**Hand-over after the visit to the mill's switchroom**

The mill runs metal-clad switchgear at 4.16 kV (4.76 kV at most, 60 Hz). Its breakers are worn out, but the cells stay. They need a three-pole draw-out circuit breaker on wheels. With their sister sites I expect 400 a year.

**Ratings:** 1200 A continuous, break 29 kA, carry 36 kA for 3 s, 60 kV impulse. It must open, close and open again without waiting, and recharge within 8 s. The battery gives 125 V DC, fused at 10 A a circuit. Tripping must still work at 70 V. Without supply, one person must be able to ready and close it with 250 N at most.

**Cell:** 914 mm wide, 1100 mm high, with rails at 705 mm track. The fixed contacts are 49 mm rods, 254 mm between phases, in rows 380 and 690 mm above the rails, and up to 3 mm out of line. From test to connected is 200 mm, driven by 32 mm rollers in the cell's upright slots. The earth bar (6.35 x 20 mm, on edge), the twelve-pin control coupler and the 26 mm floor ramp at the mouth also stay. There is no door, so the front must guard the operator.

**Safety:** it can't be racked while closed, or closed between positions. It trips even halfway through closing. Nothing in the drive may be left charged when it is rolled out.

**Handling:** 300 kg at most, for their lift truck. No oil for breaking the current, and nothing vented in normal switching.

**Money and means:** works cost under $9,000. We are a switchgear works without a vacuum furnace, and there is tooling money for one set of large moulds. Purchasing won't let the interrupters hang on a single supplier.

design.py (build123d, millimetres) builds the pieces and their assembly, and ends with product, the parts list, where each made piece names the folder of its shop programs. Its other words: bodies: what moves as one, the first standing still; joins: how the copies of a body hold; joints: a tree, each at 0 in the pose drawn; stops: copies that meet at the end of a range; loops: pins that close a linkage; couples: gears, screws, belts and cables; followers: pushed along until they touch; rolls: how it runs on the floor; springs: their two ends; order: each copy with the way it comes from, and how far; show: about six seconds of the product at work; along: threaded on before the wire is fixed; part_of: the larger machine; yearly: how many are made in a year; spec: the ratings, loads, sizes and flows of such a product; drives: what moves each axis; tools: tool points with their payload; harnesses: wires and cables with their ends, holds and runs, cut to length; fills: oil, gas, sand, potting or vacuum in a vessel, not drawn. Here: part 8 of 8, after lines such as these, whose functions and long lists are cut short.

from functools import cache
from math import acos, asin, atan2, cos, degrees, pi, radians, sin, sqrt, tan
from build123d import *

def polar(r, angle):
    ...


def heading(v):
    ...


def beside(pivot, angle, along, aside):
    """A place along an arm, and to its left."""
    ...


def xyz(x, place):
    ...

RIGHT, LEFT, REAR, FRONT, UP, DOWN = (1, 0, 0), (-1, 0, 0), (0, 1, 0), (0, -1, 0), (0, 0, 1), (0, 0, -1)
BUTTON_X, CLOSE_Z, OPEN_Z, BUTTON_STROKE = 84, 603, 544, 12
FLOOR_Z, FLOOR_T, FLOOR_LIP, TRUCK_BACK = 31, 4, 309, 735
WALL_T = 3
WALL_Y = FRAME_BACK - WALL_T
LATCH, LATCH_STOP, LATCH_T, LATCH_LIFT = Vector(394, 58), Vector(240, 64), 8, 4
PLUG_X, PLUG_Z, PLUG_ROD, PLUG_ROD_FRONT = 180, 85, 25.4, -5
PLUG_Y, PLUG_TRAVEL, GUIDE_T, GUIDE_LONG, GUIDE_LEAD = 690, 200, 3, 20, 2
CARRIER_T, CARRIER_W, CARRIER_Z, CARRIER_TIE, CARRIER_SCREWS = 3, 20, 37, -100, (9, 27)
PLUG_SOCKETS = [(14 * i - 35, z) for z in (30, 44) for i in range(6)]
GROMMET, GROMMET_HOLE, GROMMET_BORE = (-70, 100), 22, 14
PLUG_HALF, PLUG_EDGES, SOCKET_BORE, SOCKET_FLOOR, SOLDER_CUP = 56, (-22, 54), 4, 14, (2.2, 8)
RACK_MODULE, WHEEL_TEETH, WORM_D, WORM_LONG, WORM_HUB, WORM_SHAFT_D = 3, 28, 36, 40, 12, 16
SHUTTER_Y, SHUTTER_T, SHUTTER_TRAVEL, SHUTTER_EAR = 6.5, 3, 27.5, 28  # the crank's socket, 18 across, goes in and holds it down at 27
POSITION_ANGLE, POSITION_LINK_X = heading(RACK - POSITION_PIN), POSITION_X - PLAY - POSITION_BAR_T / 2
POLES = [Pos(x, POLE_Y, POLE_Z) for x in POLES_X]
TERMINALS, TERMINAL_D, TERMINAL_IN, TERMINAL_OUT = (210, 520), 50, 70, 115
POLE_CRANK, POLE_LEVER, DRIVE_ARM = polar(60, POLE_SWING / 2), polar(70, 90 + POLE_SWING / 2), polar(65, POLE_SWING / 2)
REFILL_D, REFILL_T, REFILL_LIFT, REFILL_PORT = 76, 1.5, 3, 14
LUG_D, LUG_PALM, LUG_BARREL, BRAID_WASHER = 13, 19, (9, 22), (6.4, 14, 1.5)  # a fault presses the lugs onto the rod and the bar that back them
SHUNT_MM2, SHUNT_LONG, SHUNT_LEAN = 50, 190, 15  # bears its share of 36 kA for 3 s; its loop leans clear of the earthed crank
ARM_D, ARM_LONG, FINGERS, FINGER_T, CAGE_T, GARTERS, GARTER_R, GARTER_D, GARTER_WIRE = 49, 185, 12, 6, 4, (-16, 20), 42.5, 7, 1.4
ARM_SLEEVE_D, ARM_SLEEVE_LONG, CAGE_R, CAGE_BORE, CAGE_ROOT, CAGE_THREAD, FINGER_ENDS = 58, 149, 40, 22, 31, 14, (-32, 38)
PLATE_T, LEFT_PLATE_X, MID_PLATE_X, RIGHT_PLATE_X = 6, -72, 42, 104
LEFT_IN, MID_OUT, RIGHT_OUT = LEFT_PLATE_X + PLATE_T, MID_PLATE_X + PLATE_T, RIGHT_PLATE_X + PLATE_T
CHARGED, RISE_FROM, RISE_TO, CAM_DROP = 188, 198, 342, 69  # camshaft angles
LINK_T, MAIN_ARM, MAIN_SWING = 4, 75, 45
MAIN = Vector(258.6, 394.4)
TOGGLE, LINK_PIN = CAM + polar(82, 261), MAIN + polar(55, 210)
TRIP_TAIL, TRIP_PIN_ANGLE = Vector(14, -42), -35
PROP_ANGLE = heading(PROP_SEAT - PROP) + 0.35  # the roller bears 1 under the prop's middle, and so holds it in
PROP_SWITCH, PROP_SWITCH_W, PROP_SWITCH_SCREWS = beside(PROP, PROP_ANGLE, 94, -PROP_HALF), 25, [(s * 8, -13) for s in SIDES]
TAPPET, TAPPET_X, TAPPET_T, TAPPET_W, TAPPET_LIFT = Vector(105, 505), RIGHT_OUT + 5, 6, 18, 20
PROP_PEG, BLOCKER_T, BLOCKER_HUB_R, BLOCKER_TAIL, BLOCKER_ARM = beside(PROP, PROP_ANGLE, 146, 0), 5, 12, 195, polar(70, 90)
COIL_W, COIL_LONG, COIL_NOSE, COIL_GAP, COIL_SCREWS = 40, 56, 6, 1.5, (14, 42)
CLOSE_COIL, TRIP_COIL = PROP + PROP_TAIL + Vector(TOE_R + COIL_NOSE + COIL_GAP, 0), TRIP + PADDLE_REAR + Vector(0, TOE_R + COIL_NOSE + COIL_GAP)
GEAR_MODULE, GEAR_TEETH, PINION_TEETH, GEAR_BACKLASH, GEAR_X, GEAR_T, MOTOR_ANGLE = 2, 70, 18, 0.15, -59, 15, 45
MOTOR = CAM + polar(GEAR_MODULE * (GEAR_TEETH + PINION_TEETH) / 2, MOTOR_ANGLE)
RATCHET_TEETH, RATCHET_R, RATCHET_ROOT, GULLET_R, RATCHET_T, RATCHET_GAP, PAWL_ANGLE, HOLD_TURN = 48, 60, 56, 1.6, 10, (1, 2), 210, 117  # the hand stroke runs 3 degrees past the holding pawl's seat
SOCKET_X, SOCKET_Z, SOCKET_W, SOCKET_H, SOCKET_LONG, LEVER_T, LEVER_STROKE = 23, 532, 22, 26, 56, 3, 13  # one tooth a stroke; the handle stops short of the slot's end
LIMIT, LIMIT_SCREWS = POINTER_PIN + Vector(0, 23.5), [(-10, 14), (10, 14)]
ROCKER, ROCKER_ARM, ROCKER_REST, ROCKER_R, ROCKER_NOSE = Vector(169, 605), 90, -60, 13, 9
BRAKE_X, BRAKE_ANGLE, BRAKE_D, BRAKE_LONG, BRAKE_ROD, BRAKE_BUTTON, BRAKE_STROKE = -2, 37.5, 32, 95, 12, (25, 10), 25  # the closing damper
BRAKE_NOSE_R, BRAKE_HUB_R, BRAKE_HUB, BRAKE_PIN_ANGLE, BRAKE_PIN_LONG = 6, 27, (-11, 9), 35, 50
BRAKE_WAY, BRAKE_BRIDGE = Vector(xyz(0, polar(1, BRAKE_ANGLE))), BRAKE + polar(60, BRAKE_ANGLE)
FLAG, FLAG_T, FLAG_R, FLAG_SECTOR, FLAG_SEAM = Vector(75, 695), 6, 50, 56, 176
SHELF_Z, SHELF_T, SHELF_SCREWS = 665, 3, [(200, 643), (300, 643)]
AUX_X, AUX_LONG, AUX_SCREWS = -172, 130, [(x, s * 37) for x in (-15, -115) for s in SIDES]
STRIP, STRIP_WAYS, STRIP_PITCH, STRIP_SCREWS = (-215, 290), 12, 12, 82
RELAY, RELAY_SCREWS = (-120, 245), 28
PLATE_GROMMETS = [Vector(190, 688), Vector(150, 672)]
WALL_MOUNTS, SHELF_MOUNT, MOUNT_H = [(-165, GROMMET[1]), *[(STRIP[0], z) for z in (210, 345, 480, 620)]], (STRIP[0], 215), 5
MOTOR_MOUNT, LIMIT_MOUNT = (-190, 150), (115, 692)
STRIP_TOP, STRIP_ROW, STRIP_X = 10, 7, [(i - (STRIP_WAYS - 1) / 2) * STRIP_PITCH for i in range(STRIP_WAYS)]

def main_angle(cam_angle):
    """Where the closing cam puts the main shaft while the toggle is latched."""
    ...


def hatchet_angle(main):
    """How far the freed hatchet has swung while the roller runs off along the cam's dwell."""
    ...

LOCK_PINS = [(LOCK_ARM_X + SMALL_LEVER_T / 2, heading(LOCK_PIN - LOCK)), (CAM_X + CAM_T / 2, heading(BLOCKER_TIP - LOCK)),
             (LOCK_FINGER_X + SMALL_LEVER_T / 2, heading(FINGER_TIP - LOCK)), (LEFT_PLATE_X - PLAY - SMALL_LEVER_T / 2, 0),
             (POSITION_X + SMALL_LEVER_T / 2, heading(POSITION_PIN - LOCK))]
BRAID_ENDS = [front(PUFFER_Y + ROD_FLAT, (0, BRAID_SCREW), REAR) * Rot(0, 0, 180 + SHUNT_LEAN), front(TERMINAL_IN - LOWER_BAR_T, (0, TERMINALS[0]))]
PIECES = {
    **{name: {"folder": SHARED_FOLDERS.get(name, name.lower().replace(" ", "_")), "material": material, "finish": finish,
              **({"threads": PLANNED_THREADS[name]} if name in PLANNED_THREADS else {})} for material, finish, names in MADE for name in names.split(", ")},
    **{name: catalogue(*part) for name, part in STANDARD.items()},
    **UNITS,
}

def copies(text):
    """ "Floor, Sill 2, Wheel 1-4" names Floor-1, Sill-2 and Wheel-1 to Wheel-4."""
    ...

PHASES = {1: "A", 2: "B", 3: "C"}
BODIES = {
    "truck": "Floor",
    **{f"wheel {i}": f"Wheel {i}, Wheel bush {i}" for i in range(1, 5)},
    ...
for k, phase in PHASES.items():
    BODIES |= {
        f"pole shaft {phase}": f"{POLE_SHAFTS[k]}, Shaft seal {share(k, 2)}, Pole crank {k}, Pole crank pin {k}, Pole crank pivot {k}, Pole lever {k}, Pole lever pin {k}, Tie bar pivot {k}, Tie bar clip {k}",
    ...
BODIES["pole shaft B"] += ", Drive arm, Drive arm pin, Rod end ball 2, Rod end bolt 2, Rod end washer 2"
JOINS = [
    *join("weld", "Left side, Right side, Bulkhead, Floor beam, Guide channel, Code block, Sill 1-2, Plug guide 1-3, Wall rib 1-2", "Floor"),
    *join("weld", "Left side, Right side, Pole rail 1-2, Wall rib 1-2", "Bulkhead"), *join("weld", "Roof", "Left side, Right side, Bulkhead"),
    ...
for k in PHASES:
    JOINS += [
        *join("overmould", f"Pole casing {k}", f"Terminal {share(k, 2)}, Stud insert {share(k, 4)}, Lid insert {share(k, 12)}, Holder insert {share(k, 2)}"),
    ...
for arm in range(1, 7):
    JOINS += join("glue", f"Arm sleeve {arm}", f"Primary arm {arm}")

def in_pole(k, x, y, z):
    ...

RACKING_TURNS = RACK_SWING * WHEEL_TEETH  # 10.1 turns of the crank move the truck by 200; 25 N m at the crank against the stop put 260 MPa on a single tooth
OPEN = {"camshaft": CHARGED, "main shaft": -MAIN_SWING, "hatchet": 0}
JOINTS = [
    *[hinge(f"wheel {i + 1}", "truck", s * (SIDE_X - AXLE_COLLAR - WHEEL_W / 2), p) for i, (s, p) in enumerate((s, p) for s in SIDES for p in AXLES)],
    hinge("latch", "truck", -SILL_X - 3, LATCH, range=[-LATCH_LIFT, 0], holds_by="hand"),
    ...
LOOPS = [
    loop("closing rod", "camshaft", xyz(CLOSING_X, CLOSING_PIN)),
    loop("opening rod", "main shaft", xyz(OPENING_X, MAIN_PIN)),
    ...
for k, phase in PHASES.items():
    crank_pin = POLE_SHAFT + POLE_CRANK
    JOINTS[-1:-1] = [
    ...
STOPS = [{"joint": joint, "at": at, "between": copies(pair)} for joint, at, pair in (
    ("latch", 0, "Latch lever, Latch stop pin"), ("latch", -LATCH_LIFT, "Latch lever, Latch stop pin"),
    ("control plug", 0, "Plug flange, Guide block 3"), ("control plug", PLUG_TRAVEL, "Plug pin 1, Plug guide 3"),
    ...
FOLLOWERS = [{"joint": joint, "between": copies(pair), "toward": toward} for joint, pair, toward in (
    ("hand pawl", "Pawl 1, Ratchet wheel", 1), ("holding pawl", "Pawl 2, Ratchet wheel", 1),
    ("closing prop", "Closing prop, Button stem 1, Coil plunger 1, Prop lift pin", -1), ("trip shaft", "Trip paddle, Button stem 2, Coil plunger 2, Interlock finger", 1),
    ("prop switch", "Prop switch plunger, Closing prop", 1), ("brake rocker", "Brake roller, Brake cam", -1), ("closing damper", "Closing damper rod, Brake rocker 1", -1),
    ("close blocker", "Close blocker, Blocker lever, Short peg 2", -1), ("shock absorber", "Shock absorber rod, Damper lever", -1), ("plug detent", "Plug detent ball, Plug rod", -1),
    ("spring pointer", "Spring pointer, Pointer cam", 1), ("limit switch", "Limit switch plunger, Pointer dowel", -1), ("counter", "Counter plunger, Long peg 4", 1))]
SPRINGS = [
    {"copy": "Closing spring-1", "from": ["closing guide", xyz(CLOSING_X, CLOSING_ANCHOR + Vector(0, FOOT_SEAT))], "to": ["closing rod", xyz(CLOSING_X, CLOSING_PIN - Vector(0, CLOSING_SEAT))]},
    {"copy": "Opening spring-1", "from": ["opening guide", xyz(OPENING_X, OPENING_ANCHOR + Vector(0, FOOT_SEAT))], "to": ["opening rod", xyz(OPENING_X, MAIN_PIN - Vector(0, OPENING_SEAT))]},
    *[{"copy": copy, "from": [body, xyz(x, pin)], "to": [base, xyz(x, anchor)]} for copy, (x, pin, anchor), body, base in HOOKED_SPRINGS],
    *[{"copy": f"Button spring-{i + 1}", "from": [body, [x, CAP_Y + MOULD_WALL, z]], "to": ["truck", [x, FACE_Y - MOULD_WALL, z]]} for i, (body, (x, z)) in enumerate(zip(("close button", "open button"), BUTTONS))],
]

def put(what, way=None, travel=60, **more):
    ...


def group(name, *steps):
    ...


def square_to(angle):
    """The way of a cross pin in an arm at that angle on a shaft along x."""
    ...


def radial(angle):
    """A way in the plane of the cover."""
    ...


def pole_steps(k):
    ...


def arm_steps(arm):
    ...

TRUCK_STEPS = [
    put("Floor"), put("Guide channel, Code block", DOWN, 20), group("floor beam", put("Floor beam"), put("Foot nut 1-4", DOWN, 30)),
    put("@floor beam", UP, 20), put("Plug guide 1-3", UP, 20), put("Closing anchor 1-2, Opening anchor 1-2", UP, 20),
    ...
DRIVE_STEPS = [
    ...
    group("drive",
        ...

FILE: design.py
          put("Brake cam", LEFT, 105), put("Brake cam pin", square_to(BRAKE_PIN_ANGLE), 60), put("Right rocker spacer", LEFT, 115),
          put("@brake rocker", LEFT, 90, turn={"at": xyz(BRAKE_X, ROCKER), "axis": RIGHT, "angle": 30}), put("Left rocker spacer", LEFT, 65),
          put("@closing damper", BRAKE_WAY, 20), put("Bridge screw 3-4", RIGHT, 25),
          put("Pointer cam", LEFT, 85), put("Hub pin 2", FRONT, 50), put("Pointer spacer", LEFT, 10), put("@spring pointer", LEFT, 80), put("Pointer washer", LEFT, 10),
          put("Pointer pivot", LEFT, 80), put("Pointer nut", RIGHT, 10),
          put("Clutch spacer", LEFT, 70), put("Clutch key", UP, 10), put("@charging gear", LEFT, 65), put("Clutch washer", LEFT, 35),
          put("Closing cam", RIGHT, 85), put("Crank hub pin 3", UP, 45), put("@stop roller", RIGHT, 10), put("Stop roller pivot", RIGHT, 30),
          put("Hatchet spacer", RIGHT, 70), put("@toggle", RIGHT, 80), put("Long hatchet spacer", RIGHT, 45), put("Reset spring 1", FRONT), put("Crank hub pin 4", square_to(heading(MAIN - LINK_PIN)), 45),
          put("Blocker lever", RIGHT, 45), put("Hub pin 4", square_to(heading(BLOCKER_ARM) + 180), 45),
          put("Trip shaft", RIGHT, 40), put("Trip paddle", RIGHT, 50), put("Paddle pin", FRONT, 30),
          put("@right plate", RIGHT, 70), put("Pillar washer 16-18", RIGHT, 10), put("Pillar screw 16-18", RIGHT, 25), put("Hatchet clip", FRONT, 20),
          put("Trip lever", RIGHT, 20), put("Paddle pin 2", square_to(TRIP_PIN_ANGLE), 25), put("Short spring post 6", RIGHT, 15), put("Trip spring", RIGHT, 20),
          put("@left plate", LEFT, 75), put("Pillar washer 7-12", LEFT, 10), put("Pillar screw 7-12, Bridge screw 5-8", LEFT, 25),
          put("Closing crank, Shaft collar 2", RIGHT, 20), put("Crank hub pin 2", REAR, 45), put("Opening crank, Shaft collar 1", LEFT, 20),
          put("Hub pin 1, Hub pin 3", DOWN, 45), put("Crank hub pin 5", square_to(MAIN_SWING / 2), 45),
          put("@control shelf", LEFT, 70), put("Shelf screw 1-2", LEFT, 20)),
    put("@drive", FRONT, 420), put("Wall bolt 1, Wall bolt 3", path=[[0, 20, 0], [0, 0, 110]]), put("Wall bolt 2, Wall bolt 4", path=[[0, 20, 0], [0, 0, -110]]), put("Foot bolt 1-4", UP, 20),
    put("Rod end washer 2", DOWN, 30), put("Rod end bolt 2", FRONT, 35),
    # Both struts go in drawn to their fitted length by a spring clamp, which comes off once they are pinned
    # Under the clamp each eye is screwed home on its rod, then turned back by half a turn at most, until both ends line up
    # If an anchor welded too low leaves the stop pin no play at the strut's longest, the eye goes back by another half turn
    group("opening eye", put("Opening eye"), put("Eye bush 2", LEFT, 45)),
    group("opening strut", put("Spring guide 2"), put("Opening rod", UP, 150), put("Strut stop pin 2", LEFT, 50), put("Opening spring", UP, 200), put("@opening eye", UP, 20)), put("@opening strut", path=[[0, 40, 0], [-80, 0, 0]]),
    put("Opening crank pivot", LEFT, 55), put("Anchor pin 2", LEFT, 40), put("Anchor clip 2", FRONT, 25),
    group("interlock arm", put("Interlock arm"), put("Interlock dowel", LEFT, 15)), put("@interlock arm", RIGHT, 15),
    put("Interlock lever, Position lever", FRONT, 80), put("Interlock blocker", DOWN, 80), put("Interlock finger", path=[[0, 0, -200], [0, -120, 0]]), put("Interlock shaft", RIGHT, 760),
    *[put(f"Interlock pin {i}", square_to(angle), 25) for i, (_, angle) in enumerate(LOCK_PINS, 1)], put("Short spring post 7", LEFT, 15), put("Reset spring 2", LEFT, 20),
    put("Position bar", path=[xyz(0, polar(-40, POSITION_ANGLE)), [-20, 0, 0]]), put("Position link", UP, 30), put("Position bar screw 1-2, Lap bolt 1-2", LEFT, 25),
    put("Lap washer 1-2", RIGHT, 15), put("Lap nut 1-2", RIGHT, 15),
    group("closing eye", put("Closing eye"), put("Eye bush 1", RIGHT, 45)),
    group("closing strut", put("Spring guide 1"), put("Closing rod", UP, 80), put("Strut stop pin 1", RIGHT, 50), put("Closing spring", UP, 340), put("@closing eye", UP, 20)), put("@closing strut", path=[[0, -40, 0], [90, 0, 0]]),
    put("Closing crank pivot", RIGHT, 50), put("Anchor pin 1", RIGHT, 40), put("Anchor clip 1", FRONT, 25),
    put("Tappet spacer", RIGHT, 100),
    put("Discharge tappet", path=[[1, 0, 28], [25, 0, 0], [0, 0, 80], [100, 0, 0]], turn={"at": [TAPPET_X + TAPPET_T / 2, TAPPET.X, FLOOR_Z], "axis": REAR, "angle": 2.5}),
    put("Tappet screw, Prop lift pin", RIGHT, 100),
    put("@charging motor", path=[[-105, 0, 0], [0, -140, 0], [35, 0, 0], [0, -170, 0]]),
    *[put(f"Motor {name} 1-4", path=[[-180, 0, 0], [0, -300, 0]]) for name in ("washer", "screw")],
]
FRONT_STEPS = [
    group("close button", put("Close button"), put("Button stem 1", REAR, 10)), group("open button", put("Open button"), put("Button stem 2", REAR, 10)),
    group("faceplate", put("Faceplate"), put("Rating plate, Control plate, Class plate, Service label", FRONT, 10), put("Plate rivet 1-4, Class plate rivet 1-2", FRONT, 10),
          put("Bezel 1-2", FRONT, 10), put("Bezel screw 1-4", REAR, 15), put("Button spring 1-2", FRONT, 30), put("@close button", FRONT, 45), put("@open button", FRONT, 45), put("Button clip 1-2", LEFT, 12)),
    put("@faceplate", FRONT, 50), put("Face washer 1-4", FRONT, 20), put("Face nut 1-4", FRONT, 20),
    group("cover", put("Cover"), put("Wing frame", FRONT, 10), put("Window rail 1-2", REAR, 10), put("Window stile 1-2", REAR, 25), put("Window rivet 1-8", FRONT, 15), put("Handle 1-2", FRONT, 10), put("Handle screw 1-4", REAR, 20)),
    put("@cover", FRONT, 80), put("Cover washer 1-4", FRONT, 10), put("Cover bolt 1-4", FRONT, 20), put("Channel bolt", DOWN, 25), put("Channel nut", UP, 20),
]
ORDER = [*TRUCK_STEPS, *[step for k in PHASES for step in pole_steps(k)],
         put("Tie bar", LEFT, 750), *[put(f"Tie bar pivot {k}", FRONT, 24.8) for k in (2, 1, 3)], put("Tie bar clip 1-3", LEFT, 25),
         put("Drive arm", FRONT, 25), put("Drive arm pin", radial(heading(DRIVE_ARM) + 90), 45),
         *DRIVE_STEPS, *[step for arm in range(1, 7) for step in arm_steps(arm)], *FRONT_STEPS]


# ---------------------------------------------------------------- control wiring
def wire_end(copy, by, at, out, row, pitch):
    return {"on": copy, "by": by, "at": list(at), "out": out, "row": row, "pitch": pitch}


def tie(copy, at, along):
    return {"tie": copy, "at": list(at), "along": along}


def strip_end(s):
    y, z = STRIP[1] + s * STRIP_ROW, SHELF_Z + STRIP_TOP
    return {"on": "Terminal strip-1", "by": "fork M4", "at": [STRIP[0], y, z], "out": (0, s, 0), "row": UP, "pins": {str(i): [STRIP[0] + x, y, z] for i, x in enumerate(STRIP_X, 1)}}


WIRE, BUNDLE_R, CONTROL_AMPS = "AWG16 600 V grey", 7, 2
PLUG_NETS = ["M+", "M-", "CLOSE", "C-", "TRIP", "T-", "A1", "A2", "B1", "B2", "A3", "A4"]

# Limit switch: 1-2 and 5-6 open, 3-4 closes when charged. Relay: 1-2 coil, 3 common, 4 break, 5 make. Auxiliary switch: 1-2 and 7-8 are b contacts.
DEVICE_WIRES = [
    ("M+", "strip.1", "limit.1"), ("M1", "limit.2", "prop.1"), ("M2", "prop.2", "motor.1"), ("M-", "motor.2", "strip.2"),
    ("CLOSE", "strip.3", "relay.3"), ("CLOSE", "relay.3", "limit.5"), ("Y", "limit.6", "relay.1"), ("Y", "limit.6", "relay.5"),
    ("C1", "relay.4", "limit.3"), ("C2", "limit.4", "aux.1"), ("C3", "aux.2", "close.1"), ("C-", "close.2", "relay.2"), ("C-", "relay.2", "strip.4"),
    ("TRIP", "strip.5", "aux.3"), ("T1", "aux.4", "trip.1"), ("T-", "trip.2", "strip.6"),
    *[(net, f"strip.{i}", f"aux.{i - 2}") for i, net in enumerate(PLUG_NETS[6:], 7)],
]
HARNESSES = [
    {"name": "Plug loom", "after": "Anchor clip-1",
     "ends": {"plug": {"on": "Plug body-1", "by": "solder", "at": [PLUG_X, PLUG_Y, PLUG_Z + 37], "out": FRONT,
                       "pins": {str(i): [PLUG_X + x, PLUG_Y, PLUG_Z + z] for i, (x, z) in enumerate(PLUG_SOCKETS, 1)}},
              "strip": strip_end(1)},
     "holds": {"carrier": tie("Loom carrier-1", (PLUG_X - PLUG_HALF + BUNDLE_R, PLUG_Y + CARRIER_TIE, PLUG_Z + CARRIER_Z), FRONT),
               "wall": {"by": "Grommet-1", "at": [GROMMET[0], WALL_Y + WALL_T / 2, GROMMET[1]], "along": FRONT},
               **{f"t{i}": tie(f"Tie mount-{i}", (x, WALL_Y - MOUNT_H - BUNDLE_R, z), UP if i > 1 else LEFT) for i, (x, z) in enumerate(WALL_MOUNTS, 1)}},
     "runs": [["plug", 117, [155, 640, 130], "carrier"], {"via": ["carrier", 530, [80, 530, 100], [-20, 590, 85], [-100, 520, 90], "wall"], "cover": "braid"},
              {"via": ["wall", 150, [-110, 335, 100], "t1", 140, "t2", 137, "t3", 137, "t4", 142, "t5"], "cover": "ties"}, ["t5", 105, [STRIP[0], 358, 682], "strip"]],
     "wires": [[net, f"plug.{i}", f"strip.{i}", WIRE, CONTROL_AMPS] for i, net in enumerate(PLUG_NETS, 1)]},
    {"name": "Drive loom", "after": "Motor screw-1",
     "ends": {"strip": strip_end(-1),
              "aux": wire_end("Auxiliary switch-1", "screw", (AUX_X - AUX_LONG / 2, FLAG.X + 30, FLAG.Y), REAR, RIGHT, 11),
              "relay": wire_end("Anti-pump relay-1", "spade 4.8", (*RELAY, SHELF_Z + 50), UP, RIGHT, 8),
              "motor": wire_end("Charging motor-1", "spade 6.3", (LEFT_PLATE_X - 85, MOTOR.X - 35, MOTOR.Y), FRONT, RIGHT, 12),
              "limit": wire_end("Limit switch-1", "screw", (LEFT_IN + 15, LIMIT.X, LIMIT.Y + 58), UP, RIGHT, 4.5),
              "prop": wire_end("Prop switch-1", "lead", xyz(RIGHT_PLATE_X - PROP_SWITCH_W, beside(PROP_SWITCH, PROP_ANGLE, 6, -11)), LEFT, REAR, 4),
              "close": wire_end("Release coil-1", "lead", xyz(BUTTON_X, CLOSE_COIL + Vector(COIL_LONG, 0)), REAR, RIGHT, 4),
              "trip": wire_end("Release coil-2", "lead", xyz(BUTTON_X - 14, TRIP_COIL + Vector(10, COIL_LONG)), UP, REAR, 4)},
     "holds": {"t6": tie("Tie mount-6", (*SHELF_MOUNT, SHELF_Z + MOUNT_H + BUNDLE_R), FRONT),
               "t7": tie("Tie mount-7", (*MOTOR_MOUNT, SHELF_Z - SHELF_T - MOUNT_H - 3.5), RIGHT),
               "t8": tie("Tie mount-8", xyz(LEFT_IN + MOUNT_H + 5.5, LIMIT_MOUNT), FRONT),
               "y1": {"at": [-185, 180, 692], "along": RIGHT}, "y2": {"at": [-120, 188, 688], "along": RIGHT},
               "y3": {"at": [-35, 185, 685], "along": RIGHT}, "y4": {"at": [62, 150, 672], "along": RIGHT}},
     "runs": [["strip", 58, "t6", 54, "y1", 70, "y2", 90, xyz(LEFT_PLATE_X, PLATE_GROMMETS[0]), "y3", 115, xyz(MID_PLATE_X, PLATE_GROMMETS[1]), "y4"],
              ["aux", 100, "y1"], ["motor", 125, [-200, 155, 610], "t7", 115, [-145, 148, 654], [-132, 158, 682], "y2"], ["relay", 130, [-140, 215, 750], "y2"],
              ["y3", 85, [-30, 160, 690], "t8", 95, "limit"],
              ["y4", 85, [85, 165, 695], "close"], ["y4", 115, [66, 125, 620], "trip"], ["y4", 105, [60, 145, 620], "prop"]],
     "wires": [[net, a, b, WIRE, CONTROL_AMPS] for net, a, b in DEVICE_WIRES]},
]
# The shunts take the arcing current from the contact rods to the lower bars, for up to 20 ms; beside the closed main blades they carry an eighth of the current.
for k, phase in PHASES.items():
    mouths = [(POLES[k - 1] * place * Pos(0, -LUG_BARREL[1], LUG_D / 2 + 0.2)).position for place in BRAID_ENDS]
    HARNESSES.append(
        {"name": f"Arcing shunt {phase}", "after": f"Braid screw-{2 * k}",
         "ends": {end: {"on": f"{piece}-{k}", "drawn": f"Braid end-{2 * k - 1 + i}", "by": "ring M6", "mm2": SHUNT_MM2, "at": list(mouths[i]), "out": out}
                  for i, (end, piece, out) in enumerate((("rod", "Contact rod", radial(270 - SHUNT_LEAN)), ("bar", "Lower bar", DOWN)))},
         "runs": [["rod", SHUNT_LONG, in_pole(k, -10, 12, 125), "bar"]],
         "wires": [[f"ARC {phase}", "rod.1", "bar.1", f"{SHUNT_MM2} mm2 PTFE flex white"]]})


def move(seconds, joints, **more):
    return {"move": joints, "seconds": seconds, **more}


def opening(release):
    return [move(0.2, {release: BUTTON_STROKE}),
            *[move(0.04, {"main shaft": -a, "hatchet": hatchet_angle(-a)}, steady=True) for a in (1, 3, 7, 12, 19, 27, 36, MAIN_SWING)]]


def charging(release, start):
    return [move(0.6, {"camshaft": start + CHARGED}, steady=True), move(0.1, {**OPEN, "camshaft": start + CHARGED}), move(0.1, {release: 0})]


def closing(release, start):
    valves = [f"refill valve {phase}" for phase in PHASES.values()]
    return [move(0.2, {release: BUTTON_STROKE}),
            *[move(0.02, {"camshaft": start + a, "main shaft": main_angle(a + 1.5), "hatchet": 0, **dict.fromkeys(valves, REFILL_LIFT * (RISE_FROM + 20 < a <= RISE_TO))}, steady=True)
              for a in (*range(RISE_FROM, RISE_TO + 1, 8), 360)],
            move(0.15, {release: 0})]


SHOW = [
    move(0.4, {"control plug": PLUG_TRAVEL}),
    *opening("trip coil"),
    move(0.2, {"charging lever": -LEVER_STROKE}),
    move(0.2, {"charging lever": 0, "camshaft": 360 / RATCHET_TEETH}),
    *charging("trip coil", 0),
    *closing("close button", 0),
    *opening("open button"),
    *charging("open button", 360),
    move(0.3, {"port shutter": SHUTTER_TRAVEL, "latch": -LATCH_LIFT}),
    move(1.4, {"racking crank": RACKING_TURNS, "roll": PLUG_TRAVEL, "control plug": 0}),
    move(0.3, {"port shutter": 0, "latch": 0}),
    *closing("close coil", 360),
]

product = {
    "name": "Draw-out SF6 circuit breaker, 4.76 kV, 1200 A",
    "yearly": 400,
    "part_of": "metal-clad switchgear",
    "pieces": PIECES,
    "bodies": {name: copies(text) for name, text in BODIES.items()},
    "joins": JOINS,
    "joints": JOINTS,
    "loops": LOOPS,
    "stops": STOPS,
    "couples": [
        {"follows": "motor", "drive": "camshaft", "ratio": -GEAR_TEETH / PINION_TEETH, "between": copies("Motor pinion, Charging gear")},  # the motor stands while the shaft overruns
        {"follows": "racking arms", "drive": "racking crank", "ratio": -1 / WHEEL_TEETH, "between": copies("Worm wheel, Worm")},
    ],
    "followers": FOLLOWERS,
    "springs": SPRINGS,
    # Main circuit: 4760 V, 1200 A, from the cell's upper contacts by cluster, arm, terminal, upper bar, blades, lower bar, terminal, arm and cluster.
    # Control supply: 125 V DC from the station battery, fused in the cell, by the control plug to the terminal strip.
    #   Charging motor with its brake, 2 A: through a break contact of the limit switch and the prop switch, so a close button that is held gives one close only.
    #   Close coil, 5 A for 60 ms: through the anti-pump relay's break contact, the limit switch's make contact and an auxiliary b contact.
    #   Anti-pump relay, 16 mA: picked up by the limit switch's second break contact, held by its own make contact.
    #   Trip coil, 5 A for 40 ms: through an auxiliary a contact.
    # Earth: the welded frame, by the earth fingers to the cell's bar; cover, faceplate and drive by bolts on seats that are masked from the paint.
    "harnesses": HARNESSES,
    "rolls": {"along": REAR, "wheels": [[f"wheel {i}", f"Wheel-{i}"] for i in range(1, 5)]},
    "drives": [
        # 50 N m x 70 / 18 x 0.95 against 146 of spring and friction; the clutches are rated 170; 188 degrees take 6.1 s. The spring, not the motor, drives the rest of the turn
        {"joint": "camshaft", "by": copies("Charging motor, Charging motor shaft"), "rated": 170, "peak": 210, "speed": 31, "brake": True},
        {"joint": "close coil", "by": copies("Release coil 1, Coil plunger 1"), "rated": 120, "peak": 150, "speed": 800, "brake": False},
        {"joint": "trip coil", "by": copies("Release coil 2, Coil plunger 2"), "rated": 120, "peak": 150, "speed": 800, "brake": False},
    ],
    "fills": [{"in": f"Pole casing-{k}", "of": "SF6 gas", "litres": 9.5} for k in PHASES],
    "order": ORDER,
    "show": SHOW,
    "spec": {
        "volts": 4760, "amps": 1200, "hz": 60, "ka": 29, "bil_kv": 60, "watts_lost": 220, "cooling": "AN",
        "grams": 261000,
        # the gas filling, and the side force on an arm at 72 kA peak: 4.1 kN a metre
        "loads": [{"in": "Pole casing-2", "bar": 1.5}, {"on": "Primary arm-4", "newtons": 1200, "way": RIGHT}],
        "mates": [[f"Cluster finger-{FINGERS * (2 * k - 2 + i) + 1}", "tulip 49", in_pole(k, 0, TERMINAL_OUT + ARM_LONG + FINGER_ENDS[1], z), REAR] for k in PHASES for i, z in enumerate(TERMINALS)],
        "swap": {"pull": FRONT, "grip": "Handle-1", "release": "latch", "live": False, "tools": True},
    },
}
